**Background**
A maker of deep-drawn stainless steel shells trims them and cuts their openings by hand. It needs a six-axis laser cutting robot that hangs from a portal over the work, with its work floor and fixture. We build industrial robots and cells, and expect to make 30 of these a year.

**Goals**
- Carry 20 kg at a reach of 1.7 m, from the first axis to the wrist centre.
- Return to a taught point within 0.1 mm.
- Hold shells 440 mm wide and 400 to 1,000 mm long. The first is 650 mm long, 146 mm high and 9 kg.
- Seat each shell within 0.5 mm anywhere on its rim, with the rim no higher than 1.05 m above the floor.
- Leave 3.5 m clear between the portal's legs and 2.0 m of headroom over the work floor, beside the arm.
- Cover frame and cables with panels that come off for service.

**Constraints**
- Everything that stands on the floor fits in 6.0 × 2.4 m, 3.8 m high, and weighs at most 3.6 t. The site lifts 1.5 t.
- Tool interface: ISO 9409-1-50-4-M6. The chosen 2 kW cutting head weighs 4.5 kg, senses its gap electrically against the work, and takes four M6 screws on 88 × 64 mm. Its fibre may not bend below a radius of 100 mm.
- The arm is IP54, on 220 V three-phase servo supply. Laser, cabinets and enclosure are supplied separately.
- The arm may not fall if its main fixing fails.
- The beam may not strike the concrete under the work.
- An emergency stop stands outside the arm's reach, 0.6 to 1.7 m above the floor.
- No tooling that needs thousands of parts a year. Our mill can't take a piece as long as the portal's span.

## Design

**What loads the arm**

The worst static case is the arm stretched level with 20 kg on the flange. I take 40 kg for the upper arm, 42 for the elbow, 15 for the forearm and 8 for the wrist, to be weighed on the first arm. The worst dynamic case is an emergency stop at the drives' peak torque. Cutting itself puts almost no force on the tool, so stiffness and smooth motion matter more than strength.

**Reaching round a shell from above**

The shoulder stands 170 mm out from the first axis, and the upper arm is 780 mm. The forearm is 760 mm, offset by 215. Reach is 170 + 780 + √(760² + 215²) = 1,740 mm. The offset makes room for the J4 motor beside the elbow barrel: its near side lies 124 mm from the J3 axis, and the barrel is 103 mm in radius.

The shoulder hangs 2,128 mm above the floor. At the far rim corner of a 1,000 mm shell, with the nozzle down and the head reaching outward, the wrist centre is 1,421 mm from the shoulder. The links give 1,570.

**A portal that doesn't twist**

As the arm stretches, it twists the beam. An H-section 400 wide and 500 high in 12 mm plate has a torsion constant over a thousand times below that of a closed box of the same size, before its ends are restrained. I choose the box, in S355. About 1,350 N m at midspan turns it by 675 N m × 2.37 m / GJ = 0.02 mrad, or 0.04 mm at the work, 1.9 m below its middle.

Concrete in the 400 mm square columns would damp them, but adds 0.38² × 2.58 × 2,400 = 890 kg each and breaks the mass limit. They stay hollow.

A portal welded in one piece weighs about 2.0 t, too much for the site's crane. It therefore comes as two columns and a beam of about 1.1 t, joined by twelve M20 bolts. Two cross bars lift the beam, and four jack bolts let it be set down level. They stand in one row, 155 mm behind its middle, and would let it tip forward. They also reach only 60 mm below it, and the fascia's brackets about 95 mm. So it is set down on timbers at least 50 mm thick, with 60 mm of packing under its front, before the crane lets go.

The beam doesn't fit our mill. The arm's seat is milled in a separate 40 mm plate, which is welded on and then scraped flat.

**Hanging 260 kg over people's work**

A J2 emergency stop gives 2,690 N m plus about 2.2 kN at 0.49 m below the seat, or 3.8 kN m. The arm can swing it across the diagonal of its four M20 bolts, which stand on a 350 mm square. One bolt then holds 3,800 / (√2 × 0.35) = 7.7 kN, and 0.7 kN of weight. If they fail, two steel keepers catch the foot flange after 2 mm.

**Torque, axis by axis**

| Axis | Needed | Rated | Drive |
|---|---|---|---|
| J1 | inertia only, about 184 kg m² | 980 N m | 3 kW, cycloidal |
| J2 | about 1,140 N m | 1,078 N m | 3 kW, cycloidal |
| J3 | about 340 N m | 412 N m | 1.5 kW, cycloidal |
| J4 | about 45 N m | 75 N m | 400 W, strain wave |
| J5 | about 45 N m | 70 N m | 400 W, strain wave |
| J6 | under 2 N m with the head | 24 N m | 200 W, strain wave |

J2 needs 9.81 × (40 × 0.39 + 42 × 0.80 + 15 × 1.25 + 8 × 1.57 + 20 × 1.78). That is 6% over its continuous rating, though far under its peak. With the 4.5 kg head it needs about 870 N m. J1 reaches 160°/s in about half a second at full stretch.

Cycloidal reducers take the shocks at the three large joints. Strain wave units are lighter and suit the wrist. Every joint motor has a spring-applied brake, since a hanging arm sags without power.

**Wrist motors in the forearm**

The J5 and J6 motors could sit behind the elbow and drive through concentric shafts. These would fill the J4 bore, which the wrist needs for its leads. I lay both motors across the forearm, 120 and 190 mm behind J5, with a toothed belt under each side cover. Their 3 kg takes only 19 N m of J3's torque. J6 continues through mitre gears on the J5 axis, so its motor must also follow J5.

**The fibre stays outside**

Power and encoder leads run inside the arm for most of their way: two trunks through a 52 mm bore at J1, then through the upper arm, and from the elbow four leads through a 28 mm sleeve at J4. The process conduit is 34 mm across and can't pass that sleeve. It carries fibre, water and gas, and hangs behind the upper arm in a loop. It slides in a sling at the elbow and a guide on the forearm, so the wrist draws on that loop.

**Castings at thirty a year**

Milled from solid, the upper arm needs a block of about 0.98 × 0.24 × 0.19 m, or 120 kg, and no cutter reaches the closed harness tunnel between its ends. Die casting needs far more parts. Sand casting suits the volume: A356-T6 from the upper arm outward, ductile iron for base and turret. It asks for 1.5° of draft, 3 mm of stock on machined faces and cores for the rooms.

Shafts, the J1 gears and the tool flange are 42CrMo4. Cladding is 2 mm DC01, cut and folded, on welded brackets. Motors, reducers, belts, bearings, seals, mitre gears and the cutting head are bought.

**Holding shells of several lengths**

Two supports slide on linear guides and lock, so the length is set without new parts. Each carries two stands whose pins enter the shell's corners. The stands stay bare, and one is wired to the portal's foot, because the head reads its gap against the work. The fixture is slotted aluminium profile. It stands on a welded platform whose 10 mm steel deck takes the spent beam.

**Building and servicing it**

The columns are anchored and the beam is bolted on. The arm is built on the bench from turret and base to wrist, set to zero with a flat gauge in notches at each joint, then turned over and hung. Head, conduit and cladding follow. Belts are reached under the wrist covers and the elbow cover, and panels come off with M6 screws. The encoder cell is reached with the beam's back fascia off, and changed with the encoders' 5 V supply on, so that they keep count of their turns.

**Check against the brief**

- Reach 1.7 m: met, 1.74 m.
- Payload 20 kg: missed as a continuous hold at level full stretch, by about 6% at J2 on estimated masses. The cutting head is well inside. J2 must get a larger reducer of at least 111:1 and 1,270 N m, which its motor can hold (14.3 N m × 111 × 80%) and which leaves 11% for the guessed masses. Its peak stays limited to 2,690 N m; turret and upper arm have to be fitted to it.
- Return within 0.1 mm: to be tested.
- Shell lengths 400 to 1,000 mm: met for holding, with the stands 366 to 966 mm apart on 1,521 mm rails. Square to a 1,000 mm shell's front wall, though, the nozzle can't reach its far end: the wrist centre would be 1,620 mm from the shoulder. The fixture must stand nearer the portal, or the buyer say whether a leaning cut will do. Paths round each shell still need a collision check.
- Seating within 0.5 mm: missed. The pins clear the inside corners by 0.12 mm, which limits sideways shift to 0.18 mm. They hold rotation on a lever of only 49 mm, so a rim corner can move about 0.9 mm. More pins with play won't do, as drawn shells differ by tenths of a millimetre. In place of the corner pins, springs must press each shell against three fixed ones, two along one long wall and one at an end; the left support has to be widened to reach under that wall. The springs have still to be chosen and placed: they must slide a 9 kg shell on its stands without bending its 2 mm wall. How far the shells' own spread still moves the rim is to be tested.
- Rim height: met, 912 mm of 1,050.
- Opening and headroom: met, 3.94 m for 3.5 and 2.28 m for 2.0.
- Removable panels: met on the legs and on both sides of the beam. Conduit and cables run along the beam's back and would stand open there, so it has a screwed-on fascia like the front's. With its brackets this adds about 65 kg. The beam's top and underside are still bare; they need panels too, unless the buyer does without.
- Floor space and height: met, 5.42 × 2.09 m in 6.0 × 2.4 and 3.41 m in 3.8.
- Mass 3.6 t: 3.3 t by estimate, to be weighed. Panels over and under the beam would add about 0.1 t, the other changes above little. Heaviest lift: met, about 1.1 t of 1.5.
- Tool interface and supply: met, with four M6 on a 50 mm circle and 220 V motors. An adapter takes the head's screws on 88 × 64 mm.
- Fibre radius: laid out for 100 mm, to be tested over the wrist's range.
- IP54: to be tested.
- Fall restraint: provided. The shock of the 2 mm drop is to be tested.
- Concrete under the work: covered by the deck, whose resistance to a long dwell is to be tested.
- Emergency stop: met. It is 830 mm high and over 2.3 m from the first axis, where the nozzle reaches 2.02 m.
- Thirty a year and the mill's limit: met.

Other weak spots stay open. Peak torque tilts the J1 and J4 bearings beyond their running ratings, so it is for emergency stops only, and has still to be checked against their momentary limits. The hard stops bear drive torque, not an arm at full speed; the safety board must brake first, over distances yet to be worked out. The arm can reach the beam, the fascia and itself, and relies on the controller's work zone, which must be set before release. The fixture stands on its feet by weight alone, so a hard knock means teaching it again; clamps must hold them to the deck. It doesn't tip under someone who leans down on a shell: its feet are 970 mm apart, with the shell between them. To tip its estimated 98 kg takes 98 × 9.81 × 0.485 / 0.80 = 580 N sideways at the first shell's top, 0.80 m above the deck.

The model that follows doesn't have the larger J2 reducer, the sprung seats or the foot clamps yet. We won't release it until it has all three, and the fixture's place and the beam's missing panels are settled with the buyer.

design.py (build123d, millimetres) builds the pieces and their assembly, and ends with product, the parts list, where each made piece names the folder of its shop programs. Its other words: bodies: what moves as one, the first standing still; joins: how the copies of a body hold; joints: a tree, each at 0 in the pose drawn; stops: copies that meet at the end of a range; couples: gears, screws, belts and cables; cables: drawn only; order: each copy with the way it comes from, and how far; show: about six seconds of the product at work; stands: false if it is held, hung or bolted down; mounted: what a wall, door or bench holds; yearly: how many are made in a year; spec: the ratings, loads, sizes and flows of such a product; drives: what moves each axis; tools: tool points with their payload. Part 1 of 5:

FILE: design.py
"""Six-axis laser cutting robot, 20 kg and 1.7 m, hung from a clad portal over its platform and fixture."""

import functools
import math
from collections import namedtuple

from build123d import *


X, Y, Z = Vector(1, 0, 0), Vector(0, 1, 0), Vector(0, 0, 1)
PITCH = {3: 0.5, 4: 0.7, 5: 0.8, 6: 1, 8: 1.25, 10: 1.5, 12: 1.75, 16: 2, 20: 2.5}
CLEAR = {3: 3.4, 4: 4.5, 5: 5.5, 6: 6.6, 8: 9, 10: 11, 12: 13.5, 16: 17.5, 20: 22}
CAP_HEAD = {3: (5.5, 2.5), 4: (7, 3), 5: (8.5, 4), 6: (10, 5), 8: (13, 6), 10: (16, 8), 12: (18, 10), 16: (24, 14), 20: (30, 17)}  # ISO 4762: head, key
KEY = {12: (4, 1.5), 14: (5, 2), 22: (6, 2.5), 35: (10, 3), 45: (4, 1.5)}  # DIN 6885: width, height above the shaft; the hollow 45 takes a small one
DRAFT, STOCK, BLEND, LEAD_IN = 1.5, 3, 3, 0.5  # sand castings; chamfer on every seat
PILOT_PLAY, BEARING_SLIP, KEY_PLAY = 0.04, 0.02, 0.3
BEARING_PRESS, JOURNAL_PRESS, SEAL_PRESS, SADDLE_PRESS, GROMMET_PRESS, TRUNK_PRESS = 0.02, 0.01, 0.3, 0.6, 1.6, 3.4  # on the diameter
CORD, CORD_WIDE, CORD_DEEP = 3, 4, 2.3  # O-rings to ISO 3601: squeezed 23% in a groove filled to 77%

# Holes and seats run from a face into the metal. kind: drill, tap (blind), tap through or ream; sink: a flat counterbore (d, depth).
Holes = namedtuple("Holes", "face points d depth kind sink", defaults=("drill", None))
Seat = namedtuple("Seat", "face d depth")
Groove = namedtuple("Groove", "face bore")  # of an O-ring between two faces
Notch = namedtuple("Notch", "face angle start end")  # runs outward between two radii
Dowels = namedtuple("Dowels", "d long pcd angles")  # they clock a link to its reducer's output, and stand half in each


def face_at(x, y, z, normal):
    return Plane((x, y, z), Y if abs(normal.X) > 0.9 else X, normal)


def polar(r, angle, x=0, y=0):
    return x + r * math.cos(math.radians(angle)), y + r * math.sin(math.radians(angle))


def ring(pcd, count, start=0):
    return [polar(pcd / 2, start + 360 * k / count) for k in range(count)]


def grid(xs, ys):
    return [(x, y) for k, x in enumerate(xs) for y in (ys[::-1] if k % 2 else ys)]


def both(size):
    return -size, size


def dowel_holes(unit, face, side=-1):
    """In a link's face that lies on the reducer's output, or with side 1 in the output itself."""
    d, long, pcd, angles = unit.dowels
    return Holes(face, [polar(pcd / 2, side * angle) for angle in angles], d, long / 2, "ream")


CENTRE = [(0, 0)]

# ---------------------------------------------------------------- axes
MOUNT_Z = 2618
SHOULDER_OUT, SHOULDER_DROP, UPPER_ARM, ELBOW_OFFSET, FOREARM, WRIST = 170, 490, 780, 215, 760, 110
POSE = {"J1": 30, "J2": -12, "J3": -7, "J4": -96, "J5": 65, "J6": -13}  # from the controller's zero
RANGE = {"J1": (-165, 165), "J2": (-105, 155), "J3": (-90, 135), "J4": (-190, 190), "J5": (-90, 110), "J6": (-210, 210)}  # the arm's own
HEIGHT_TRAVEL = 10  # each way
NOTCH_WIDE, NOTCH_DEEP = 6, 4  # at the controller's zero a flat gauge enters a notch on each side of the joint

# Hard stops, 2 to 6 degrees past the range: an M16 screw, preloaded through a collar, with a polyurethane sleeve on its head.
# They bear the drives' peak torque; the safety board watches speed and position and brakes an axis before it gets there
STOP_COLLAR, STOP_SLEEVE = (16.5, 35, 15), (23, 35, 16)  # bore, outside, height
STOP_THREAD, STOP_BOSS, STOP_SEAT, STOP_BEYOND = (16, 23, "tap"), 36, 44, {"J2": 14, "J3": 16}
EARTH_THREAD, LUG_THICK, LUG_TIP = (6, 12, "tap"), 1, (9, 0, 11)
CLAMP_FOOT, CLIP_HIGH = grid((0,), both(27)), 30  # of the conduit's clamps

# ---------------------------------------------------------------- drives
# Lengths run back from the flange face to the ends of stator, brake and encoder, and to the power socket.
Motor = namedtuple("Motor", "square corners flange spigot pcd screw shaft reach end_screw stator brake encoder socket cap plug")
MOTOR_J1 = Motor(130, 164, 12, 110, 145, 8, 22, 55, 8, 155, 195, 228, 155, 84, 26)
MOTOR_J2 = Motor(176, 228, 18, 114.3, 200, 12, 35, 55, 8, 105, 145, 196, 105, 104, 28)
MOTOR_J3 = Motor(130, 164, 12, 110, 145, 8, 22, 55, 8, 116, 150, 176, 138, 84, 20)
MOTOR_400 = Motor(60, 80, 7, 50, 70, 5, 14, 30, 5, 78, 106, 126, 70, 58, 11)
MOTOR_200 = Motor(60, 80, 7, 50, 70, 5, 14, 30, 5, 56, 84, 104, 48, 58, 11)
SPIGOT_HIGH, SHAFT_SHOULDER = 3, 6
ROUND_PLUG, FLAT_PLUGS = 30, (26, 19)  # length beyond the socket's mouth; lengths from its middle, for power and encoder

# Cycloidal reducers; heights run from the case's seat toward the output.
Cycloid = namedtuple("Cycloid", "d pcd screw pilot pilot_deep flange end out carrier out_pcd out_screw out_count bore dowels")
CARRIER_DOWEL, WRIST_DOWEL = (10, 24), (5, 12)
DIAMOND_PLAY, DIAMOND_LAND, DIAMOND_ANGLE = 0.03, 0.2, 60  # the dowels' heads: play, land as a share of the diameter, angle between the flanks
CYCLOID_J1 = Cycloid(250, 230, 10, 210, 14, 26, 66, 74, 170, 130, 12, 8, 80.1, Dowels(*CARRIER_DOWEL, 130, (22.5,)))
CYCLOID_J2 = Cycloid(244, 222, 10, 190, 10, 26, 49, 55, 156, 124, 12, 8, 50, Dowels(*CARRIER_DOWEL, 124, (22.5,)))
CYCLOID_J3 = Cycloid(190, 174, 8, 150, 8, 22, 44, 50, 124, 96, 10, 8, 37, Dowels(*CARRIER_DOWEL, 96, (22.5,)))
CASE_SCREWS, CARRIER_PILOT, O_RING, O_RING_AT = 12, 3, 2, 4

# Strain wave reducers, sealed and greased for life; case and output give the outside as (r, z) from the seat.
Wave = namedtuple("Wave", "case output cup floor neck bore pcd screw count out_pcd out_screw out_count dowels")
WAVE_J4 = Wave([(54.98, 0), (54.98, 38)], [(72.48, 40), (72.48, 56)], 41, 22, 47, 36, 96, 6, 8, 134, 6, 12, Dowels(*WRIST_DOWEL, 134, (45,)))
WAVE_J5 = Wave([(53.5, -5), (53.5, 0), (42.48, 0), (42.48, 24)], [(31.48, 25), (31.48, 28)], 32, 12, 17, 0, 96, 5, 8, 38, 6, 8, Dowels(*WRIST_DOWEL, 45, (22.5,)))
WAVE_J6 = Wave([(35.98, -14), (35.98, 0), (46.5, 0), (46.5, 10), (35, 10), (35, 22)], [(27.98, 23), (27.98, 26)], 26, 8, 15, 0, 82, 5, 6, 20, 5, 6, Dowels(*WRIST_DOWEL, 38, (90, 180)))
J5_GROOVE = Groove(Plane.XY.offset(WAVE_J5.output[-1][1]), 52)

MODULE, PINION_TEETH, WHEEL_TEETH, BACKLASH = 1.5, 30, 106, 0.06
J1_CENTRES = MODULE * (PINION_TEETH + WHEEL_TEETH) / 2
WHEEL_Z, WHEEL_WIDE, WHEEL_BORE, WHEEL_PCD = 242, 18, 78, 94
PINION_LONG, PINION_WIDE = 52, 20
PINION_SHAPE = [(24, 0), (25, 2), (25, 18), (20, 18), (20, 32), (24, 32), (24, PINION_LONG)]  # seal hub, hob run-out, teeth
PINION_CAP = [(10.5, -2), (10.98, -1.5), (10.98, 0), (20.5, 0), (20.5, 4.5), (20, 5)]  # shuts bore and keyway against the grease
CAP_GROOVE, SEAL_WASHER = Groove(face_at(0, 0, 0, -Z), 30), (8.7, 14, 1)
SEAL_PINION, SEAL_TUBE, SEAL_J2, SEAL_J3 = (50, 68, 8), (60, 75, 8), (48, 68, 8), (35, 52, 7)  # DIN 3760
SEAL_BEVEL = (18, 24, 4)  # narrow series; it keeps the mitre gears' grease from the J6 belt
BEARING_6815, BEARING_16009, BEARING_6902 = (75, 95, 10), (45, 75, 10), (15, 28, 7)

BELT_PITCH, BELT_LINE, BELT_WIDE = 5, 0.57, 9  # HTD 5M
GROOVE_DEEP, GROOVE_R, GROOVE_FLANK, GROOVE_TIP = 2.2, 1.6, 6, 0.5  # HTD 5M pulley: depth, bottom radius, flank angle, tip radius
PULLEY_TEETH, J4_PULLEY_TEETH = 24, 40
PULLEY_R, J4_PULLEY_R = (n * BELT_PITCH / math.tau - BELT_LINE for n in (PULLEY_TEETH, J4_PULLEY_TEETH))
PULLEY_LONG, PULLEY_FACE, BELT_AT = 25, 13, 14
PULLEY_SHAPE = [(9.5, 0), (9.5, 1), (14, 1), (14, 10), (21, 10), (21, 12), (PULLEY_R, 12), (PULLEY_R, PULLEY_LONG)]
J4_PULLEY_SHAPE, J4_PULLEY_BORE = [(27, 0), (28, 1), (28, 12), (J4_PULLEY_R - 1, 12), (J4_PULLEY_R, 13), (J4_PULLEY_R, PULLEY_LONG)], 45  # chamfered for the belt to slide on
J4_PULLEY_SCREWS = [Holes(face_at(0, 0, 6, out).offset(J4_PULLEY_SHAPE[1][0]), CENTRE, 4, 7, "tap through") for out in (Y, -X)]  # hold it along its keyed shaft
J4_CENTRES, J5_CENTRES, J6_CENTRES = 61.2, 120, 190  # belts of 285, 360 and 500
GUIDE_D, GUIDE_THICK, PLATE_THICK, BELT_TAKE_UP = 42, 2, 6, 3
MITRE_TEETH, MITRE_BACK, MITRE_TOE, MITRE_BORE = 24, 32, 13, 12
MITRE_SPIRAL, MITRE_SHIM = 35, (12, 18, 1)  # the shim behind each gear is chosen for backlash and tooth contact

# ---------------------------------------------------------------- base: z runs from the mounting face toward the arm, x to the front
BASE_SQUARE, BASE_FLANGE, BASE_BOLT_SQUARE, BASE_TOP = 420, 27, 350, 179
BASE_CONE = [(0, 10), (176, 10), (152, BASE_TOP), (0, BASE_TOP)]
DECK_UNDER, DECK_TOP, BAY_FACE, BAY_TOP, BAY_MID = 88, 111, -214, 160, 85
J1_STOP_R = 178
BASE_BOLTS = Holes(face_at(0, 0, BASE_FLANGE, Z), grid(both(BASE_BOLT_SQUARE / 2), both(BASE_BOLT_SQUARE / 2)), 22, BASE_FLANGE, sink=(40, 2))
BASE_DOWELS = Holes(face_at(0, 0, 0, -Z), [(120, 185), (-120, -185)], 12, 16, "ream")
BASE_CARRIER = Holes(face_at(0, 0, DECK_UNDER, -Z), ring(CYCLOID_J1.out_pcd, CYCLOID_J1.out_count), CLEAR[12], DECK_TOP - DECK_UNDER)
BASE_TUBE = Holes(BASE_CARRIER.face, ring(80, 4, 22.5), 5, 11, "tap")
BASE_PLATE = Holes(face_at(BAY_FACE, 0, BAY_MID, -X), grid((-92, 0, 92), both(61)), 5, 12, "tap")
BASE_STOP = Holes(face_at(-J1_STOP_R, 0, BAY_TOP + 4, Z), CENTRE, *STOP_THREAD)
BASE_EARTH = Holes(BASE_CARRIER.face, [(-66, 27)], *EARTH_THREAD)
BASE_PILOT = Seat(face_at(0, 0, DECK_TOP, Z), CYCLOID_J1.carrier, CARRIER_PILOT)
DECK_FACED = (160, 190)  # under, on top
TUBE_D, TUBE_WALL, TUBE_LONG, TUBE_FLANGE = 60, 4, 222, 92
TUBE_GROUND, TUBE_TRACK = (TUBE_D - PILOT_PLAY) / 2, (200, 216)  # ground radius; the hardened track of its seal
TUBE_OUTSIDE = [(TUBE_FLANGE / 2, 0), (TUBE_FLANGE / 2, PLATE_THICK), (TUBE_GROUND, PLATE_THICK), (TUBE_GROUND, TUBE_LONG - 4), (TUBE_D / 2 - 1.5, TUBE_LONG)]  # leads into its seal
TUBE_INSIDE = [(TUBE_D / 2 - TUBE_WALL, 0), (TUBE_D / 2 - TUBE_WALL, TUBE_LONG - 4), (TUBE_D / 2 - 2.5, TUBE_LONG)]  # flared for the trunks
TUBE_HOLES = Holes(face_at(0, 0, 0, -Z), BASE_TUBE.points, CLEAR[5], PLATE_THICK)
CARRIER_SEAT = BASE_PILOT.face.offset(-CARRIER_PILOT)
BASE_BORES = [Seat(BASE_CARRIER.face, TUBE_D + 2 * CORD_DEEP, CORD_WIDE), Seat(CARRIER_SEAT, TUBE_D, DECK_TOP - DECK_UNDER - CORD_WIDE)]
FOOT_GROOVE, DECK_GROOVE = Groove(BASE_DOWELS.face, 350), Groove(CARRIER_SEAT, 90)
BASE_CLOCKING = dowel_holes(CYCLOID_J1, CARRIER_SEAT)
# As the arm hangs, J1's grease goes in at the turret's deck, rises through the reducer and leaves with the air by this duct above it
OUTLET_ANGLE, OUTLET_Z, OUTLET_R, OUTLET_SUNK = 112.5, 97, (37, 137), 28
BASE_GREASE = Holes(Plane((*polar(OUTLET_R[1], OUTLET_ANGLE), OUTLET_Z), Z, X.rotate(Axis.Z, OUTLET_ANGLE)), CENTRE, 10, 14, "tap")
BASE_DUCTS = [Holes(BASE_GREASE.face.offset(OUTLET_SUNK), CENTRE, 14, OUTLET_SUNK), Holes(BASE_GREASE.face, CENTRE, 8.5, OUTLET_R[1] - OUTLET_R[0]),
              Holes(CARRIER_SEAT, [polar(OUTLET_R[0], OUTLET_ANGLE)], 6, 11)]
TRUNKS, TRUNK_GRIP = [(22, 12), (20, -13)], 14  # power and signal: diameter, place in the tube

# ---------------------------------------------------------------- turret, on the base's axes; the upper arm lies toward -y
TURRET_R, TURRET_FOOT, TURRET_TOP, CHAMBER_TOP, TUBE_BOSS_R = 136, 182, 300, 276, 36
BARREL_R, J2_SEAT, J2_WALL, J2_MOTOR_SEAT, CHEEK = 135, 20, -15, -35, (-88, 16)
J1_MOTOR_ANGLE = 135
J1_MOTOR_AT = polar(J1_CENTRES, J1_MOTOR_ANGLE)
TURRET_BEADS = (220, 290)
DECK_PLAN = [(0, 0, TURRET_R + 2), (*J1_MOTOR_AT, 87), (-90, 0, 75)]
CHEEK_SIDE = [(62, 221, 16), (186, 221, 16), (SHOULDER_OUT, SHOULDER_DROP, BARREL_R)]
BUTTRESS = {4: [(70, 221, 12), (182, 221, 12), (205, 318, 12), (70, 285, 12)], 96: [(50, 224, 12), (76, 224, 12), (74, 240, 12), (50, 238, 12)]}
CHEEK_POCKET = [(156, 240, 14), (225, 240, 14), (285, 385, 14), (SHOULDER_OUT, SHOULDER_DROP, -136), (72, 372, 14), (72, 312, 14), (126, 282, -14)]
DECK_FACED_PLAN = [(-200, -200, 10), (0, -200, 31.5), (0, -67.5, 31.49), (0, 0, -TUBE_BOSS_R), (0, 67.5, 31.49), (0, 200, 31.5), (-200, 200, 10)]
J2_STOP_R, J2_DOG_ANGLE = 163, 39
J2_STOPS = [polar(J2_STOP_R, 90 - J2_DOG_ANGLE - limit - math.copysign(STOP_BEYOND["J2"], limit)) for limit in RANGE["J2"]]
J2_FACE, J2_MOTOR_FACE = face_at(SHOULDER_OUT, -J2_SEAT, SHOULDER_DROP, -Y), face_at(SHOULDER_OUT, -J2_MOTOR_SEAT, SHOULDER_DROP, Y)
J1_FACE, J1_MOTOR_FACE = face_at(0, 0, TURRET_FOOT, -Z), face_at(*J1_MOTOR_AT, TURRET_TOP, Z)
TURRET_J1 = Holes(J1_FACE, ring(CYCLOID_J1.pcd, CASE_SCREWS), 10, 22, "tap")
TURRET_J2 = Holes(J2_FACE, ring(CYCLOID_J2.pcd, CASE_SCREWS, 7.5), 10, 22, "tap")
TURRET_J1_MOTOR = Holes(J1_MOTOR_FACE, ring(MOTOR_J1.pcd, 4), 8, 15, "tap")
TURRET_J2_MOTOR = Holes(J2_MOTOR_FACE, ring(MOTOR_J2.pcd, 4, 45), 12, 20, "tap")
TURRET_STOPS = Holes(J2_FACE, J2_STOPS, *STOP_THREAD)
TURRET_BOX = Holes(face_at(0, 0, TURRET_TOP, Z), grid((-112, -62), (-56, -26)), 6, 12, "tap")
TURRET_GUARD = Holes(TURRET_BOX.face, grid((-30, 12), (-76,)), 6, 12, "tap")
TURRET_GREASE = Holes(TURRET_BOX.face.offset(5), [(50, -76)], 10, 31, "tap through", (18, 5))
TURRET_J2_GREASE = Holes(face_at(SHOULDER_OUT, 2, SHOULDER_DROP + BARREL_R, Z), CENTRE, 10, 15, "tap", (18, 2))
TURRET_J2_DUCT = Holes(TURRET_J2_GREASE.face, CENTRE, 6, 52)
TURRET_J1_SEATS = [Seat(J1_FACE, CYCLOID_J1.pilot, 16), Seat(face_at(0, 0, CHAMBER_TOP, -Z), BEARING_6815[1] + BEARING_SLIP, 10), Seat(face_at(0, 0, CHAMBER_TOP + 10, -Z), 88, 2),
                   Seat(face_at(0, 0, CHAMBER_TOP + 12, -Z), SEAL_TUBE[1], 8), Seat(face_at(0, 0, CHAMBER_TOP + 20, -Z), 64, 11)]
TURRET_J1_MOTOR_SEATS = [Seat(J1_MOTOR_FACE, MOTOR_J1.spigot, 8), Seat(J1_MOTOR_FACE.offset(-8), SEAL_PINION[1], 10), Seat(J1_MOTOR_FACE.offset(-18), 56, 8)]
TURRET_J2_SEAT = Seat(J2_FACE, CYCLOID_J2.pilot, 12)
TURRET_J2_MOTOR_SEATS = [Seat(J2_MOTOR_FACE, MOTOR_J2.spigot, 5), Seat(J2_MOTOR_FACE.offset(-5), SEAL_J2[1], 11), Seat(J2_MOTOR_FACE.offset(-16), 54, 6)]
J2_ROOM, J3_ROOM, J2_RECESS, J3_RECESS, J2_FACED, J3_FACED = 174, 122, 236, 174, 260, 210
J1_ZERO = 105
BASE_NOTCH, TURRET_NOTCHES = Notch(face_at(0, 0, BASE_TOP, Z), J1_ZERO, 126, 152), [Notch(J1_FACE, -J1_ZERO, 123, 135), Notch(J2_FACE, 0, 118, 135)]

# ---------------------------------------------------------------- upper arm: x from J2 to J3, z from the robot's middle plane outward
ARM_PARTING, ARM_OUTSIDE, ARM_J2_FACE, ARM_J3_FACE, ARM_FLOOR = 120, 228, 72, 102, 25
ARM_PLAN = [(0, 0, 108), (165, -271, -200), (650, -272, -200), (UPPER_ARM, 0, 92), (650, 272, -200), (165, 271, -200)]
ARM_SIDE = [(-140, 79, 10), (115, 169, 100), (330, -194, -300), (900, 116, 10), (900, 160, 10), (800, 292, -120), (660, ARM_OUTSIDE - 30, 30),
            (128, ARM_OUTSIDE - 30, 30), (-20, 268, -120), (-140, 136, 10)]
ARM_TUNNEL = [(60, 66, 116, 200, 26), (102, 74, 115, 209, 30), (130, 96, 114, 216, 12), (200, 106, 112, 216, 12), (350, 106, 118, 216, 12), (600, 106, 118, 216, 12),
              (658, 96, 126, 216, 12), (688, 74, 130, 206, 12), (730, 60, 136, 204, 12)]  # x, width, z from, z to, corner
ARM_POCKETS = [(ARM_J2_FACE, [(0, 0, 80), (42, 0, 55)]), (ARM_J3_FACE, [(UPPER_ARM, 0, 66), (UPPER_ARM - 50, 0, 54)])]
J3_STOP_R, J3_DOG_ANGLE = 125, 27
J2_DOG, J3_DOG = polar(J2_STOP_R, -J2_DOG_ANGLE), polar(J3_STOP_R, 180 + J3_DOG_ANGLE, UPPER_ARM)
J3_DOG_ROWS = [(71, 13, 0), (87, 13.4, 0), (114, 20, 5.5)]  # z, radius, shift away from the arm's edge
ARM_PILOTS = [Seat(face_at(0, 0, ARM_J2_FACE, -Z), CYCLOID_J2.carrier, CARRIER_PILOT), Seat(face_at(UPPER_ARM, 0, ARM_J3_FACE, -Z), CYCLOID_J3.carrier, CARRIER_PILOT)]
ARM_J2 = Holes(ARM_PILOTS[0].face, ring(CYCLOID_J2.out_pcd, CYCLOID_J2.out_count), CLEAR[12], ARM_FLOOR + STOCK)
ARM_J3 = Holes(ARM_PILOTS[1].face, ring(CYCLOID_J3.out_pcd, CYCLOID_J3.out_count), CLEAR[10], ARM_FLOOR + STOCK)
ARM_GREASE = [Holes(pilot.face, CENTRE, 10, ARM_FLOOR + STOCK, "tap through") for pilot in ARM_PILOTS]
ARM_HUBS, ARM_FACED = (230, 170), (150, 122)
ARM_GROOVES = [Groove(pilot.face.offset(-CARRIER_PILOT), TUBE_D) for pilot in ARM_PILOTS]
ARM_CLOCKING = [dowel_holes(unit, seal.face) for unit, seal in zip((CYCLOID_J2, CYCLOID_J3), ARM_GROOVES)]
ARM_NOTCHES = [Notch(ARM_PILOTS[0].face, 90, 94, 109), Notch(ARM_PILOTS[1].face, -90, 70, 93)]
ARM_EARTH = Holes(face_at(0, 0, ARM_J2_FACE + ARM_FLOOR, Z), [(26, -14)], *EARTH_THREAD)
WASHER_M12, WASHER_M10 = (13, 24, 2.5), (10.5, 20, 2)  # ISO 7089
SADDLE, SADDLE_X, SADDLE_Z, SADDLE_DROP, SADDLE_MOUTH = (68, 48, 12), (140, 648), ARM_TUNNEL[2][3], 30, 26  # hangs on the tunnel's roof; the harness snaps in
SADDLE_THREADS = Holes(Plane.XY, grid((0,), both(26)), 6, 16, "tap")
ARM_SADDLES = Holes(face_at(0, 0, ARM_OUTSIDE, Z), grid(SADDLE_X, [y for _, y in SADDLE_THREADS.points]), CLEAR[6], 24)
ARM_CLAMPING = ARM_SADDLES._replace(depth=ARM_OUTSIDE - ARM_J2_FACE + STOCK)  # on through the inner wall for the machine's clamps

# ---------------------------------------------------------------- elbow: x along the forearm, y from J3 to J4, z toward the upper arm
ELBOW_R, ELBOW_END, J3_SEAT, J3_WALL, J3_MOTOR_SEAT = 103, -118, 55, 25, 5
ELBOW_BACK, ELBOW_FRONT, ELBOW_SIDE, ELBOW_PAD = -70, 130, 99, -110
ELBOW_ROWS = [(-73, 100, 298, 86, 48), (-20, 99, 308, 94, 54), (50, 100, 313, 97, 66), (100, 110, 313, 97, 86), (133, 117, 313, 98, 94)]  # x, y from, y to, half width, corner
ELBOW_ROOM = [(-54, 109, 293, 80, 42), (-15, 108, 299, 85, 46), (50, 109, 304, 88, 57), (85, 115, 304, 88, 70), (110, 122, 304, 88, 80)]
ELBOW_MOUTH = (117, 281, 69, 31)
ELBOW_NECK = [(-40, 30, 20), (78, 8, 22), (108, 128, 18), (-44, 128, 18)]
ELBOW_POCKET = [(108, 40, 7), (140, 40, 7), (140, 96, 7), (76, 90, 7)]
J3_STOPS = [polar(J3_STOP_R, J3_DOG_ANGLE - 90 - limit - math.copysign(STOP_BEYOND["J3"], limit)) for limit in RANGE["J3"]]
J3_FACE, J3_MOTOR_FACE, J4_FACE = face_at(0, 0, J3_SEAT, Z), face_at(0, 0, J3_MOTOR_SEAT, -Z), face_at(ELBOW_FRONT, ELBOW_OFFSET, 0, X)
ELBOW_J3 = Holes(J3_FACE, ring(CYCLOID_J3.pcd, CASE_SCREWS, 15), 8, 20, "tap")
ELBOW_J3_MOTOR = Holes(J3_MOTOR_FACE, ring(MOTOR_J3.pcd, 4, 45), 8, 16, "tap")
J4_PCD = 174
ELBOW_J4 = Holes(J4_FACE, ring(J4_PCD, 8), 6, 14, "tap")
ELBOW_DOWEL, ELBOW_NOTCH = Holes(J4_FACE, ring(J4_PCD, 1, 22.5), 6, 8, "ream"), Notch(J3_FACE, 180, 91, ELBOW_R)
ELBOW_STOPS = Holes(J3_FACE, J3_STOPS, *STOP_THREAD)
ELBOW_BOX = Holes(face_at(25, 218, ELBOW_SIDE, Z), grid(both(28), both(38)), 5, 16, "tap through")
ELBOW_GROMMETS = Holes(face_at(0, 205, -ELBOW_SIDE, -Z), [(-15, 0), (15, 0)], 17, 18)
BOX_FACED, GROMMETS_FACED = 128, 74
ELBOW_COVER = Holes(face_at(ELBOW_BACK, 199, 0, -X), grid(both(50), both(77)) + [(-90, 0), (90, 0)], 5, 12, "tap")
ELBOW_HANGER = Holes(face_at(0, ELBOW_PAD, 0, -Y), [(0, -38), (0, -12)], 6, 13, "tap")
ELBOW_GREASE = Holes(ELBOW_HANGER.face, [(0, 33)], 10, 14, "tap")
ELBOW_DUCT = Holes(ELBOW_GREASE.face, ELBOW_GREASE.points, 6, 52)
ELBOW_J3_SEAT, ELBOW_J4_SEAT, ELBOW_WINDOW = Seat(J3_FACE, CYCLOID_J3.pilot, 10), Seat(J4_FACE, 150, 21), Seat(ELBOW_BOX.face, 52, 16)
ELBOW_MOTOR_SEATS = [Seat(J3_MOTOR_FACE, MOTOR_J3.spigot, 5), Seat(J3_MOTOR_FACE.offset(-5), SEAL_J3[1], 11), Seat(J3_MOTOR_FACE.offset(-16), 42, 6)]
COVER_FLANGE, COVER_DEEP, COVER_WALL, COVER_CORNERS, COVER_RIM = 7, 36, 5, grid((51, -51), both(38)), Plane.XY.offset(-STOCK)
BACK_COVER_HOLES = Holes(face_at(0, 0, COVER_FLANGE + BLEND, Z), ELBOW_COVER.points, CLEAR[5], COVER_FLANGE + BLEND, sink=(10, 1 + BLEND))

# J4 housing: z is the elbow's x.
J4_BACK, J4_BULKHEAD, J4_SEAT, J4_NOSE = 72, 107, 116, 160
J4_OUTSIDE = [(73.5, J4_BACK), (74.5, J4_BACK + 1), (74.5, 109), (74.9, 110), (74.9, ELBOW_FRONT), (97, ELBOW_FRONT), (97, J4_NOSE - 2), (95, J4_NOSE)]
J4_INSIDE = [(58, J4_BACK), (58, J4_BULKHEAD), (33, J4_BULKHEAD), (33, J4_SEAT), (55, J4_SEAT), (55, 126), (56, 127), (56, 152), (74.5, 152), (74.5, J4_NOSE)]
J4_BELT_GAP = 52
J4_RING = Holes(face_at(0, 0, J4_NOSE, Z), ELBOW_J4.points, CLEAR[6], J4_NOSE - ELBOW_FRONT, sink=(11, 7))
J4_DOWEL = Holes(J4_RING.face, ELBOW_DOWEL.points, 6, J4_RING.depth + 1, "ream")
J4_CASE = Holes(face_at(0, 0, J4_BULKHEAD, -Z), ring(WAVE_J4.pcd, WAVE_J4.count, 22.5), CLEAR[6], J4_SEAT - J4_BULKHEAD)
J4_PLATE = Holes(face_at(0, 0, J4_BACK, -Z), grid(both(42), both(51)), 5, 12, "tap")
SLEEVE_LONG = 110  # it stands out behind the J4 pulley and the motor plate, so that the leads meet nothing that spins
SLEEVE_OUTSIDE, SLEEVE_INSIDE = [(17, -SLEEVE_LONG), (17, 0), (33.9, 0), (33.9, 4)], [(16, -SLEEVE_LONG), (14, 3 - SLEEVE_LONG), (14, 2), (16, 4)]

# ---------------------------------------------------------------- forearm and wrist: the origin is the wrist centre, y is J5
FOREARM_ROOT, FOREARM_FLANGE, FOREARM_FLANGE_R, FOREARM_NECK = 169 - FOREARM, 17, 80, 60
FOREARM_TUBE = [(-571, 57), (-480, 54), (-390, 49), (-310, 46)]  # x, radius
FOREARM_FLARE = [(-330, -42, 42, 42, 40), (-285, -47, 47, 47, 44), (-250, -54, 54, 53, 42), (-215, -59, 59, 57, 34)]
FOREARM_BORE = [(-600, 30), (-570, 30), (-555, 47), (-310, 37), (-280, 38), (-240, 45), (-215, 45)]
FORK_R, FORK_FACE, FORK_GAP, FORK_THROAT = 60, 62, 49, -78
FORK_SIDE = [(0, 0, FORK_R), (-213, 32, 28), (-215, 0, 28), (-213, -32, 28)]
MOTOR_BAY = (-224, -87, 84)  # x from, x to, height of its windows
FORK_FACES = [face_at(0, side * FORK_FACE, 0, side * Y) for side in (1, -1)]
PLATE_SLOTS = grid(both(13), both(48))
FOREARM_J4 = Holes(face_at(FOREARM_ROOT, 0, 0, -X), ring(WAVE_J4.out_pcd, WAVE_J4.out_count), CLEAR[6], FOREARM_FLANGE + STOCK)
FOREARM_SEATS = [Seat(FOREARM_J4.face, 145, 3), Seat(FOREARM_J4.face.offset(-3), 68, 4)]
FOREARM_CLOCKING, J4_ZERO = dowel_holes(WAVE_J4, FOREARM_SEATS[1].face), 285
J4_NOTCH = Notch(J4_RING.face, J4_ZERO, 70, 98)
FOREARM_NOTCHES = [Notch(FOREARM_J4.face, -90 - J4_ZERO, 74, 81), Notch(face_at(0, 0, FORK_R, Z), -90, FORK_FACE - 3, FORK_GAP)]
FOREARM_CLAMP = Holes(face_at(-195, 0, FORK_R + 5, Z), CLAMP_FOOT, 6, 15, "tap through")
FORK_J5 = Holes(FORK_FACES[0], ring(WAVE_J5.pcd, WAVE_J5.count, 22.5), 5, 14, "tap through")
FORK_PLATES = [Holes(face, [(x - centres, y) for x, y in PLATE_SLOTS], 5, 12, "tap") for face, centres in zip(FORK_FACES, (J5_CENTRES, J6_CENTRES))]
COVER_POINTS = grid((-66, -155), both(51)) + [(-233, -24), (-233, 24)]
FORK_COVERS = [Holes(face, COVER_POINTS, 5, 14, "tap") for face in FORK_FACES]
FORK_BORES = [Seat(FORK_FACES[0], 85, 15), Seat(FORK_FACES[1], BEARING_16009[1] - BEARING_PRESS, 15)]
SIDE_COVER_DEEP = 43
SIDE_COVER_BOSS = 15  # carries each screw from the roof down to the sealing face
SIDE_COVER_HOLES = Holes(face_at(0, 0, SIDE_COVER_DEEP, Z), COVER_POINTS, CLEAR[5], SIDE_COVER_DEEP, sink=(10, 13))

WRIST_R, WRIST_HUB_R, WRIST_FRONT, WRIST_DRIVE_SIDE, WRIST_IDLE_SIDE, WRIST_WALL = 47, 43, 66, 36, 40, 27
WRIST_FACES = [face_at(0, WRIST_DRIVE_SIDE, 0, Y), face_at(0, -WRIST_IDLE_SIDE, 0, -Y), face_at(WRIST_FRONT, 0, 0, X)]
WRIST_FACED = 90
WRIST_J5 = Holes(WRIST_FACES[0], ring(WAVE_J5.out_pcd, WAVE_J5.out_count), CLEAR[6], WRIST_DRIVE_SIDE - WRIST_WALL)
WRIST_TRUNNION = Holes(WRIST_FACES[1], ring(63, 6, 30), 4, 10, "tap")
WRIST_J6 = Holes(WRIST_FACES[2], ring(WAVE_J6.pcd, WAVE_J6.count, 30), 5, 12, "tap")
WRIST_SEATS = [Seat(WRIST_FACES[0], 63, 2), Seat(WRIST_FACES[1], 52, WRIST_IDLE_SIDE + WRIST_WALL), Seat(WRIST_FACES[2], 72, 15), Seat(WRIST_FACES[2].offset(-15), 44, 42)]
WRIST_CLOCKING = dowel_holes(WAVE_J5, WRIST_FACES[0].offset(-WRIST_SEATS[0].depth))._replace(depth=8)
WRIST_PORTS = [Holes(face_at(0, 0, 0, out).offset(WRIST_HUB_R), CENTRE, 10, 19, "tap through") for out in (Z, -Z)]  # inlet and outlet of the mitre gears' bath of NLGI 00 grease
J6_ZERO = 240
WRIST_NOTCHES = [Notch(WRIST_FACES[1], 90, 36, WRIST_HUB_R + 1), Notch(WRIST_FACES[2], J6_ZERO, 40, WRIST_R + 1)]
J5_WASHER = (6, 12, 1.6)
TRUNNION_END, TRUNNION_SHOULDER, CIRCLIP_GROOVE = 68, 51, (42.5, 61, 1.85)  # DIN 471: diameter, place, width
TRUNNION_GROOVE = (49, 34.5, 2.65)  # of the O-ring in its pilot
TRUNNION_JOURNAL, SHAFT_JOURNAL = ((size[0] + JOURNAL_PRESS) / 2 for size in (BEARING_16009, BEARING_6902))
TRUNNION_OUTSIDE = [(25.5, MITRE_BACK), (25.98, 32.5), (25.98, WRIST_IDLE_SIDE), (37, WRIST_IDLE_SIDE), (37, 48), (25.5, 48), (25.5, TRUNNION_SHOULDER), (TRUNNION_JOURNAL, TRUNNION_SHOULDER),
                    (TRUNNION_JOURNAL, 67.5), (22, TRUNNION_END)]
TRUNNION_SEAT = (BEARING_6902[1] - JOURNAL_PRESS) / 2  # a light press, as both rings are tight
SHAFT_TRACK, SEAL_FLOOR = (52, 59), 54  # the hardened track of the bevel shaft's seal, with a lead-in behind it on shaft and bore; the floor of the seal's seat
SHAFT_TRACK_R, SEAL_SEAT_R = (d / 2 for d in SEAL_BEVEL[:2])
TRUNNION_INSIDE = [(14.5, MITRE_BACK), (TRUNNION_SEAT, 32.5), (TRUNNION_SEAT, 39), (12.5, 39), (12.5, SHAFT_TRACK[0]), (11, SHAFT_TRACK[0]), (11, SEAL_FLOOR), (SEAL_SEAT_R, SEAL_FLOOR),
                   (SEAL_SEAT_R, SHAFT_TRACK[1]), (12.5, 61), (TRUNNION_SEAT, 61), (TRUNNION_SEAT, 67.5), (14.5, TRUNNION_END)]
TRUNNION_HOLES = Holes(face_at(0, 0, 48, Z), WRIST_TRUNNION.points, CLEAR[4], 8, sink=(8, 4))
SHAFT_COLLAR = (MITRE_BACK + BEARING_6902[2], TRUNNION_END - BEARING_6902[2])  # each bearing is pressed up to it
BEVEL_SHAFT = [(5.5, MITRE_TOE), (5.99, 13.5), (5.99, MITRE_BACK), (7, MITRE_BACK), (SHAFT_JOURNAL, MITRE_BACK + LEAD_IN), (SHAFT_JOURNAL, SHAFT_COLLAR[0]), (SHAFT_TRACK_R, SHAFT_COLLAR[0]),
               (SHAFT_TRACK_R, SHAFT_TRACK[1]), (8.5, SHAFT_COLLAR[1]), (SHAFT_JOURNAL, SHAFT_COLLAR[1]), (SHAFT_JOURNAL, TRUNNION_END - LEAD_IN), (6.99, TRUNNION_END), (6.99, 91.5), (6.5, 92)]
SHAFT_KEYS = [(12, 22, 12), (14, 77, 14)]  # shaft, middle, length
SHAFT_END = Holes(face_at(0, 0, 92, Z), CENTRE, 5, 10, "tap")

# Tool flange to ISO 9409-1-50-4-M6; its face is z = 0.
FLANGE_OUTSIDE = [(31.5, -20), (31.5, -0.5), (31, 0)]
FLANGE_INSIDE = [(28.4, -20), (28, -19.6), (28, -18), (0, -18), (0, -12), (15, -12), (15, -6), (15.75, -6), (15.75, -0.5), (16.25, 0)]
FLANGE_FIXING = Holes(face_at(0, 0, -12, Z), ring(WAVE_J6.out_pcd, WAVE_J6.out_count), CLEAR[5], 6)
FLANGE_TOOL = Holes(Plane.XY, ring(50, 4, 45), 6, 11, "tap")
FLANGE_DOWEL = Holes(Plane.XY, [(25, 0)], 6, 8, "ream")
FLANGE_CLOCKING, FLANGE_NOTCH = dowel_holes(WAVE_J6, face_at(0, 0, FLANGE_INSIDE[2][1], -Z)), Notch(face_at(0, 0, FLANGE_OUTSIDE[0][1], -Z), 270 - J6_ZERO, 25, 32)
ADAPTER, ADAPTER_CORNER, ADAPTER_SPIGOT = (104, 80, 12), 8, (31.46, 5)
ADAPTER_FLANGE = Holes(face_at(0, 0, ADAPTER[2], Z), FLANGE_TOOL.points, CLEAR[6], ADAPTER[2], sink=(11, 6.5))
ADAPTER_HEAD = Holes(ADAPTER_FLANGE.face, grid(both(44), both(32)), CLEAR[6], ADAPTER[2])
ADAPTER_DOWEL = Holes(ADAPTER_FLANGE.face, FLANGE_DOWEL.points, 6.1, ADAPTER[2])

# Cutting head: x runs along the light toward the nozzle.
HEAD_DRIVE, HEAD_SLIDE, HEAD_AXIS, HEAD_BODY = 56, 48, 86, 58
HEAD_SOCKET, HEAD_COLLIMATOR, HEAD_BACK, HEAD_FRONT, HEAD_TIP = -160, -122, -40, 108, 178

# ---------------------------------------------------------------- fittings on the arm
PANEL, GASKET, GASKET_STOP, BAY_WINDOW = (200, 138, 4), 3, (5.3, 10, 2), (176, 106)  # connector plate, on foam that is squeezed by a third
Han = namedtuple("Han", "at flange screws cut")  # Han 24B and 6B bulkhead housings: place, and lengths of flange, screw pattern and cut-out
POWER_SOCKET, SIGNAL_SOCKET = SOCKETS = Han((0, 31), 140, 130, 112), Han((-46, -31), 80, 70, 52)  # the rows leave room for levers and hoods
SOCKET_WIDE, SOCKET_SCREWS, SOCKET_CUT, SOCKET_DEEP = 43, 32, 35, 18
BOARD, BOARD_AT, BOARD_SCREWS, STANDOFF = (54, 86, 1.6), (40, -18), grid(both(22), both(38)), 10
PANEL_SOCKETS = Holes(face_at(0, 0, PANEL[2], Z), [(han.at[0] + u, han.at[1] + v) for han in SOCKETS for u, v in grid(both(han.screws / 2), both(SOCKET_SCREWS / 2))], 5.4, PANEL[2])
PANEL_STANDOFFS = Holes(PANEL_SOCKETS.face, [(BOARD_AT[0] + y, BOARD_AT[1] + x) for x, y in BOARD_SCREWS], 4.2, PANEL[2])
STANDOFF_THREAD, SOCKET_THREAD = Holes(Plane.XY.offset(STANDOFF), CENTRE, 3, 5), Holes(Plane.XY.offset(2.2), CENTRE, 4, 8)
SOCKET_GASKET, SOCKET_RECESS = 1.5, 1.2  # squeezed by a fifth
JUNCTION = ((-180, -50), (-68, -14), 100)  # x, y, height
INLET_BOX = (72, 92, 40)
BOARD_PLUG, CELL_HOLDER, HOLDER_PEGS = (-15, -26), (12, 26), [(6, -2.75), (-6, -49.25)]
WRIST_RING, BEAM_RING, CLIP_RING = Plane((0, 0, CLIP_HIGH), Z, (1, -1, 0)), face_at(-36, 0, 75, Z), face_at(0, 0, CLIP_HIGH, X)  # of the conduit's clamps
CONDUIT_EXIT, EXIT_HOLE = (240, 160), 44  # y, z in the outer panel
CABLE_GATE = (205, 70, 75)  # y, width and height of its notch for the cabinet's cables
HANGER_TIP, CONDUIT_D, HARNESS_D = (146, 156), 34, 32  # the hanger's rise and overhang
GUIDE_PLAY = 4  # the conduit slides in the sling's ring and the forearm's guide: J4 to J6 draw on the loop that hangs behind the upper arm

# ---------------------------------------------------------------- portal
COLUMN_X, COLUMN, BEAM, BEAM_Z = 2370, (400, 400, 10), (400, 500, 12), 2656
BEAM_LONG = 2 * COLUMN_X + COLUMN[0]
FOOT, HEAD_PLATE, MOUNT_PLATE, RIB = (640, 700, 30), (440, 600, 25), (560, 490, 40), (110, 250, 12)
COLUMN_LONG = BEAM_Z - 2 * HEAD_PLATE[2] - FOOT[2]
ANCHORS, BEAM_BOLTS = grid(both(270), (-300, -110, 110, 300)), grid((-160, 0, 160), both(255))
RISER_X, COLUMN_CLIP_Z, BEAM_CLIP_X = -25, (900, 2050), (-1800, -1100, -400)  # the process conduit's clips
COLUMN_CLIPS = Holes(Plane((RISER_X, -COLUMN[1] / 2, 0), Z, -Y), [(z, y) for z in COLUMN_CLIP_Z for _, y in CLAMP_FOOT], 6, COLUMN[2], "tap through")
BEAM_CLIPS = Holes(Plane((BEAM[0] / 2, 0, BEAM_LONG / 2), Z, X), [(x, y) for x in BEAM_CLIP_X for _, y in CLAMP_FOOT], 6, BEAM[2], "tap through")
CLEAT_ROW, CLEAT_EYES = 90, [(26, 28), (54, 18)]  # beside the clips, for the cabinet's power and signal cables: height and bore of each eye
COLUMN_CLEATS, BEAM_CLEATS = (clips._replace(face=clips.face.shift_origin(clips.face.from_local_coords((0, CLEAT_ROW)))) for clips in (COLUMN_CLIPS, BEAM_CLIPS))
CROSS_BAR, JACK_OUT = (120, 25, 760), 48  # the beam is lifted by two bars, and set down level on timbers, on four jack bolts at the back and packing at the front
BEAM_JACKS = Holes(Plane((155, -BEAM[1] / 2, BEAM_LONG / 2), Z, -Y), grid((-1230, -510, 510, 1230), (0,)), 20, BEAM[2], "tap through")
FOOT_EARTH = Holes(Plane.XY.offset(FOOT[2]), [(-300, -240)], *EARTH_THREAD)
MOUNT_SEAT = (424, MOUNT_Z - BEAM_Z + MOUNT_PLATE[2])  # width, depth
KEEPER_X, KEEPER_SCREWS = 245, both(50)
KEEPER, KEEPER_STEP, KEEPER_BACK = (150, 80, 40), (16, 27), 31  # fall restraint
MOUNT_BOLTS = Holes(Plane.XY.offset(MOUNT_SEAT[1]), BASE_BOLTS.points, 20, MOUNT_PLATE[2], "tap through")
MOUNT_CLAMP = Holes(face_at(-228, -146, 0, Z), CLAMP_FOOT, 6, 12, "tap")
MOUNT_KEEPERS = Holes(Plane.XY.offset(MOUNT_SEAT[1]), grid(KEEPER_SCREWS, both(KEEPER_X)), 16, MOUNT_PLATE[2], "tap through")
MOUNT_DOWELS = Holes(Plane.XY, [(x, -y) for x, y in BASE_DOWELS.points], 12.1, 22)
KEEPER_HOLES = Holes(Plane.XY, grid(KEEPER_SCREWS, (0,)), CLEAR[16], KEEPER[2])

SHEET, SHEET_R, SEAM_Z, SEAM_GAP, SKIRT = 2, 2.5, 2000, 4, 5
CLAD_OUT, CLAD_FRONT, CLAD_TOP, CLAD_EAVE, CLAD_RETURN = 2705, 470, 3410, 3310, 312
CLAD_IN, CREASE, CORNER_ANGLE = (1970, 2040), (2004, 2315), 15  # x at the floor and at the top
TOE, BROW_Z, FACET_BACK = (40, 248), 3176, 30
LEAN = math.degrees(math.atan2(CLAD_IN[1] - CLAD_IN[0], CLAD_TOP))
BRACKET, BRACKET_R = (280, 170, 60, 6), 8  # legs, width, thickness
BRACKET_HOLES = Holes(face_at(0, 0, 0, X), [(-145, 0), (-75, 0)], 6, BRACKET[3], "tap through")
OUTER_LEVELS, INNER_LEVELS, FASCIA_BRACKETS = (400, 1850, 2150, 3000), (400, 1850, 2150, 2480), (350, 1700)
FASCIA_Y, FASCIA_END, FASCIA_TOP, FASCIA_LOW, FASCIA_RETURN = 385, 2020, 3343, (2545, 2637), 65
FASCIA_SLOPE = math.degrees(math.atan2(FASCIA_LOW[1] - FASCIA_LOW[0], FASCIA_END))
FASCIA_SLOT = (955, 2638, 120, 18)
VEE_Z, VEE_X, TRIM_Z, TRIM_X, TRIM_THICK, CENTRE_RAISED = 2955, 1000, 2900, 1115, 3, 22
TRIM_STUDS, CENTRE_STUDS = [(60, 2951), (520, 3131), (960, 3304)], [(60, 3020), (60, 3300), (800, 3305)]
STUD_HOLE = 6

# ---------------------------------------------------------------- platform, fixture and button post
PLATFORM_AT, PLATFORM, DECK_THICK, STEEL_TUBE = (110, -840), (2646, 1520, 260), 10, (60, 60, 4)
PAD, PAD_SHIFT, PAD_ANCHOR, GUSSET = (90, 130, 8), 20, (0, 45), (150, 125, 6)  # the anchor hole lies behind its leg
LEG_LONG = PLATFORM[2] - DECK_THICK - STEEL_TUBE[1] - PAD[2]
JOIST_LONG = PLATFORM[1] - 2 * STEEL_TUBE[0]
FIXTURE_AT, BAY, FIXTURE_DEEP, POST_LONG, PROFILE, PROFILE_CORE = (448, -850, 325), 487, 970, 335, 60, 8
SLOT, SLOT_AT, SLOT_LIP = [(4, 0), (4, 2.2), (8.2, 2.2), (8.2, 4.5), (4, 9)], 15, 2.2  # 60 x 60 profile with 8 mm slots: half width, depth
RAIL_LONG, STRUT_LONG, TIE_LONG = 3 * BAY - PROFILE, POST_LONG - 2 * PROFILE, FIXTURE_DEEP - PROFILE
TIE_SCREW = Holes(face_at(0, -PROFILE / 2, PROFILE / 2, -Y), CENTRE, CLEAR[10], PROFILE)
RAIL_TIES = TIE_SCREW._replace(face=face_at(0, -PROFILE / 2, RAIL_LONG / 2, -Y), points=grid((0,), both(BAY / 2)))
END_THREADS = [Holes(face_at(0, 0, 0, -Z), CENTRE, 10, 26, "tap"), Holes(face_at(0, 0, TIE_LONG, Z), CENTRE, 10, 26, "tap")]
FOOT_THREAD = END_THREADS[0]._replace(d=12, depth=19)
ANGLE, ANGLE_HOLE = (58, 28, 6), 36
GUIDE_RAIL, GUIDE_BLOCK, GUIDE_SCREWS = (3 * BAY + PROFILE, 20, 17.5), (53, 44, 30), (-660, -360, 0, 360, 660)  # ISO 12090 size 20, short blocks
GUIDE_HOLES = Holes(Plane.XY.offset(GUIDE_RAIL[2]), [(60 * k, 0) for k in range(-12, 13)], 6, GUIDE_RAIL[2], sink=(9.5, 8.5))
SUPPORT_PLATE = (-58, 80, FIXTURE_DEEP + 74, 10)  # x from, x to, length, thickness
SUPPORT_WEB, WEB_X = [(-440, 0), (330, 0), (290, 136), (-230, 118)], -50
STAND, STAND_X, STAND_LONG, BLOCK_X = 30, 60, 212, both(30)
VALVE_AT, VALVE_HOLES = (30, 64), grid((0,), both(30))
WORK_AT, WORK_ROWS = (334, -840), [(14, 650, 440, 0, 45), (70, 640, 428, 0, 50), (115, 590, 410, -18, 60), (138, 510, 370, -45, 65), (146, 420, 300, -65, 65)]  # z, length, width, shift, corner
WORK_RELIEF = (364, 25)  # in the front of its rim
WORK_PINS, PIN_R = (308, 199), (12 + JOURNAL_PRESS) / 2
LOCATING_PIN = [(5.4, 0), (PIN_R, 0.6), (PIN_R, 19), (3, 28)]  # a taper-nosed pin stands 0.1 from each inside corner of the shell
SUPPORT_X = [WORK_AT[0] - FIXTURE_AT[0] - STAND_X + x for x in both(WORK_PINS[0])]
STAND_Y = [WORK_AT[1] - FIXTURE_AT[1] + y for y in both(WORK_PINS[1])]
POST_AT, POST, POST_HIGH, POST_PLATE, BUTTON_BOX = (-2375, -590), (50, 50, 3), 676, (130, 100, 8), (205, 130, 98)

POST_SCREWS = grid(both(50), both(36))
BUTTONS = [(40, 25), (-55, 5), (35, -30)]
POST_OUTLET = Holes(face_at(-POST[0] / 2, 0, 40, -X), CENTRE, 14, POST[2])


# ================================================================ features that many pieces share
def outline(circles):
    """A face whose edge runs anticlockwise round circles (x, y, r) like a belt; a negative radius is a hollow curve."""
    pairs = list(zip(circles, circles[1:] + circles[:1]))
    ways = [math.degrees(math.atan2(b[1] - a[1], b[0] - a[0]) - math.acos((a[2] - b[2]) / math.dist(a[:2], b[:2]))) for a, b in pairs]
    edges = []
    for k, ((x, y, r), (u, v, s)) in enumerate(pairs):
        turn = (ways[k] - ways[k - 1]) % 360 - 360 * (r < 0)
        edges.append(Edge.make_three_point_arc(*(polar(r, ways[k - 1] + turn * f, x, y) for f in (0, 0.5, 1))))
        edges.append(Edge.make_line(polar(r, ways[k], x, y), polar(s, ways[k], u, v)))
    return Face(Wire(edges))


def polygon(points):
    return Face(Wire.make_polygon(points))


def section(x, y0, y1, half, r):
    """A rounded section across x whose sides lean in from the parting z = 0."""
    z = half - r
    lean = z * math.tan(math.radians(DRAFT + 1))
    return Plane.YZ.offset(x) * outline([(y1 - r - lean, -z, r), (y1 - r, 0, r), (y1 - r - lean, z, r), (y0 + r + lean, z, r), (y0 + r, 0, r), (y0 + r + lean, -z, r)])


def drafted(plane, circles, below, above, edge=0, taper=DRAFT):
    """A cast body that is widest on the plane and leans in to both sides, with rounded end edges."""
    with BuildPart() as body:
        inset = lambda z: [(x, y, r - abs(z) * math.tan(math.radians(taper))) for x, y, r in circles]
        loft([Pos(0, 0, z) * outline(inset(z)) for z in sorted({below, 0, above})], ruled=True)
        if edge:
            fillet([e for end in (below, above) if end for e in body.edges().filter_by_position(Axis.Z, end - 0.01, end + 0.01)], edge)
    return plane.location * body.part


def boss(face, d, high):
    """A round cast boss or pocket, d across at its far end."""
    return Solid.make_cone(d / 2 + high * math.tan(math.radians(DRAFT)), d / 2, high, face)


def block(xs, ys, zs, r=0):
    box = Solid.make_box(xs[1] - xs[0], ys[1] - ys[0], zs[1] - zs[0], Plane((xs[0], ys[0], zs[0])))
    return box.fillet(r, box.edges()) if r else box


def rod(face, d, long):
    """A cylinder that stands on the face, or runs into it if long is negative."""
    return Solid.make_cylinder(d / 2, abs(long), face.offset(min(long, 0)))


def spots(holes):
    return [Plane(holes.face.from_local_coords(point), holes.face.x_dir, holes.face.z_dir) for point in holes.points]


def cut(*tools):
    add(list(tools), mode=Mode.SUBTRACT)


def blend(*shapes):
    """Adds shapes to a casting, with a fillet where they meet it."""
    add(list(shapes))
    fillet(edges(Select.NEW), BLEND)


def pilot_hole(holes):
    """Diameter and depth of the drill that goes before a tap or reamer."""
    if holes.kind == "ream":
        return holes.d - 0.2, holes.depth + 1
    return round(holes.d - PITCH[holes.d] + 0.01, 1), holes.depth + 2 * PITCH[holes.d] * (holes.kind == "tap")


def drill(*patterns):
    tools = []
    for holes in patterns:
        steps = [(holes.d, holes.depth)] + [holes.sink] * bool(holes.sink)
        steps += [pilot_hole(holes)] if holes.kind in ("tap", "ream") else []
        tools += [rod(spot, d, -depth) for spot in spots(holes) for d, depth in steps]
    cut(*tools)


def drill_point(hole):
    high = hole.d / 2 / math.tan(math.radians(118 / 2))
    return Solid.make_cone(0, hole.d / 2, high, hole.face.offset(-hole.depth - high))


def bore(*seats):
    for face, d, depth in seats:
        shape = [(0, 0), (d / 2 + LEAD_IN, 0), (d / 2, -LEAD_IN), (d / 2, -depth), (0, -depth)]
        revolve(face.location * (Plane.XZ * polygon(shape)), Axis(face.origin, face.z_dir), mode=Mode.SUBTRACT)


def groove(*grooves):
    cut(*[face.offset(-CORD_DEEP).location * make_ring(d, d + 2 * CORD_WIDE, CORD_DEEP) for face, d in grooves])


def notch(*notches):
    for face, angle, start, end in notches:
        beyond = end + math.copysign(NOTCH_WIDE, end - start)
        with BuildSketch(face.offset(-NOTCH_DEEP), mode=Mode.PRIVATE) as slot:
            with Locations(polar((start + beyond) / 2, angle)):
                SlotOverall(abs(beyond - start), NOTCH_WIDE, angle)
        extrude(slot.sketch, NOTCH_DEEP + 1, mode=Mode.SUBTRACT)


def skim(face, d, stock=STOCK + 1):
    """Takes the casting's stock off a round face."""
    cut(rod(face, d, stock))


def turned(outside, inside=0):
    """Revolves (r, z) points about z; inside is a second list or a plain bore."""
    inside = inside if isinstance(inside, list) else [(inside / 2, outside[0][1]), (inside / 2, outside[-1][1])]
    revolve(Plane.XZ * polygon(outside + inside[::-1]), Axis.Z)


def keyway(shaft, z0, z1):
    wide, high = KEY[shaft]
    cut(block((0, shaft / 2 + high + KEY_PLAY), both(wide / 2), (z0, z1)))


def unit_normal(points):
    return sum(((a - points[0]).cross(b - points[0]) for a, b in zip(points[1:], points[2:])), Vector()).normalized()


def folded(thick, radius, *facets):
    """Bent sheet. Each facet is the corners of an outer face; all but the first begin with two points on the fold to an earlier one."""
    facets = [[Vector(p) for p in facet] for facet in facets]
    flats, inward = list(facets), {}
    for k, facet in enumerate(facets[1:], 1):
        a, along = facet[0], (facet[1] - facet[0]).normalized()
        parent = next(i for i in range(k) if all(abs((p - facets[i][0]).dot(unit_normal(facets[i]))) < 1e-3 for p in facet[:2]))
        away = [sum(facets[i], Vector()) / len(facets[i]) - a for i in (parent, k)]
        away = [(v - along * v.dot(along)).normalized() for v in away]
        angle = 180 - away[0].get_angle(away[1])
        setback, spans = (radius + thick) * math.tan(math.radians(angle / 2)), []
        for i, out, other in ((parent, *away), (k, *away[::-1])):
            inward[i], kept, ends = (other - out * other.dot(out)).normalized(), [], []
            for p, q in zip(flats[i], flats[i][1:] + flats[i][:1]):
                u, v = (p - a).dot(out) - setback, (q - a).dot(out) - setback
                kept += [p] * (u > 0)
                if u * v < 0:
                    kept.append(p + (q - p) * (u / (u - v)))
                    ends.append((kept[-1] - a).dot(along))
            flats[i] = kept
            spans.append(sorted(ends))
        p, q = (a + away[0] * setback + along * s for s in (max(s[0] for s in spans), min(s[-1] for s in spans)))
        down = inward[parent]
        revolve(polygon([p, q, q + down * thick, p + down * thick]), Axis(p + down * (radius + thick), down.cross(away[0])), angle)
    for k, flat in enumerate(flats):
        extrude(polygon(flat), thick, inward[k])


def plate(size, holes=(), d=0, corner=3):
    with BuildPart() as part:
        with BuildSketch():
            RectangleRounded(*size[:2], corner)
            if holes:
                with Locations(*holes):
                    Circle(d / 2, mode=Mode.SUBTRACT)
        extrude(amount=size[2])
    return part.part


def box_section(size, long):
    wide, high, wall = size
    with BuildPart() as part:
        with BuildSketch():
            RectangleRounded(wide, high, 2 * wall)
            RectangleRounded(wide - 2 * wall, high - 2 * wall, wall, mode=Mode.SUBTRACT)
        extrude(amount=long)
    return part.part


def involute(teeth, r):
    """Half the angle of a 20 degree tooth at radius r."""
    pitch, unwound = MODULE * teeth / 2, lambda a: math.tan(a) - a
    base = pitch * math.cos(math.radians(20))
    return math.degrees((math.pi * MODULE / 2 - BACKLASH) / 2 / pitch + unwound(math.radians(20)) - unwound(math.acos(min(base / r, 1))))


def gear_outline(teeth):
    radii = [MODULE * (teeth / 2 + h) for h in (-1.25, -0.7, 0, 0.5, 1)]
    flanks = [[polar(r, 360 * k / teeth + side * involute(teeth, r)) for r in radii[::-side]] for k in range(teeth) for side in (-1, 1)]
    return Face(Wire([e for a, b in zip(flanks, flanks[1:] + flanks[:1]) for e in (Edge.make_spline([Vector(p) for p in a]), Edge.make_line(a[-1], b[0]))]))
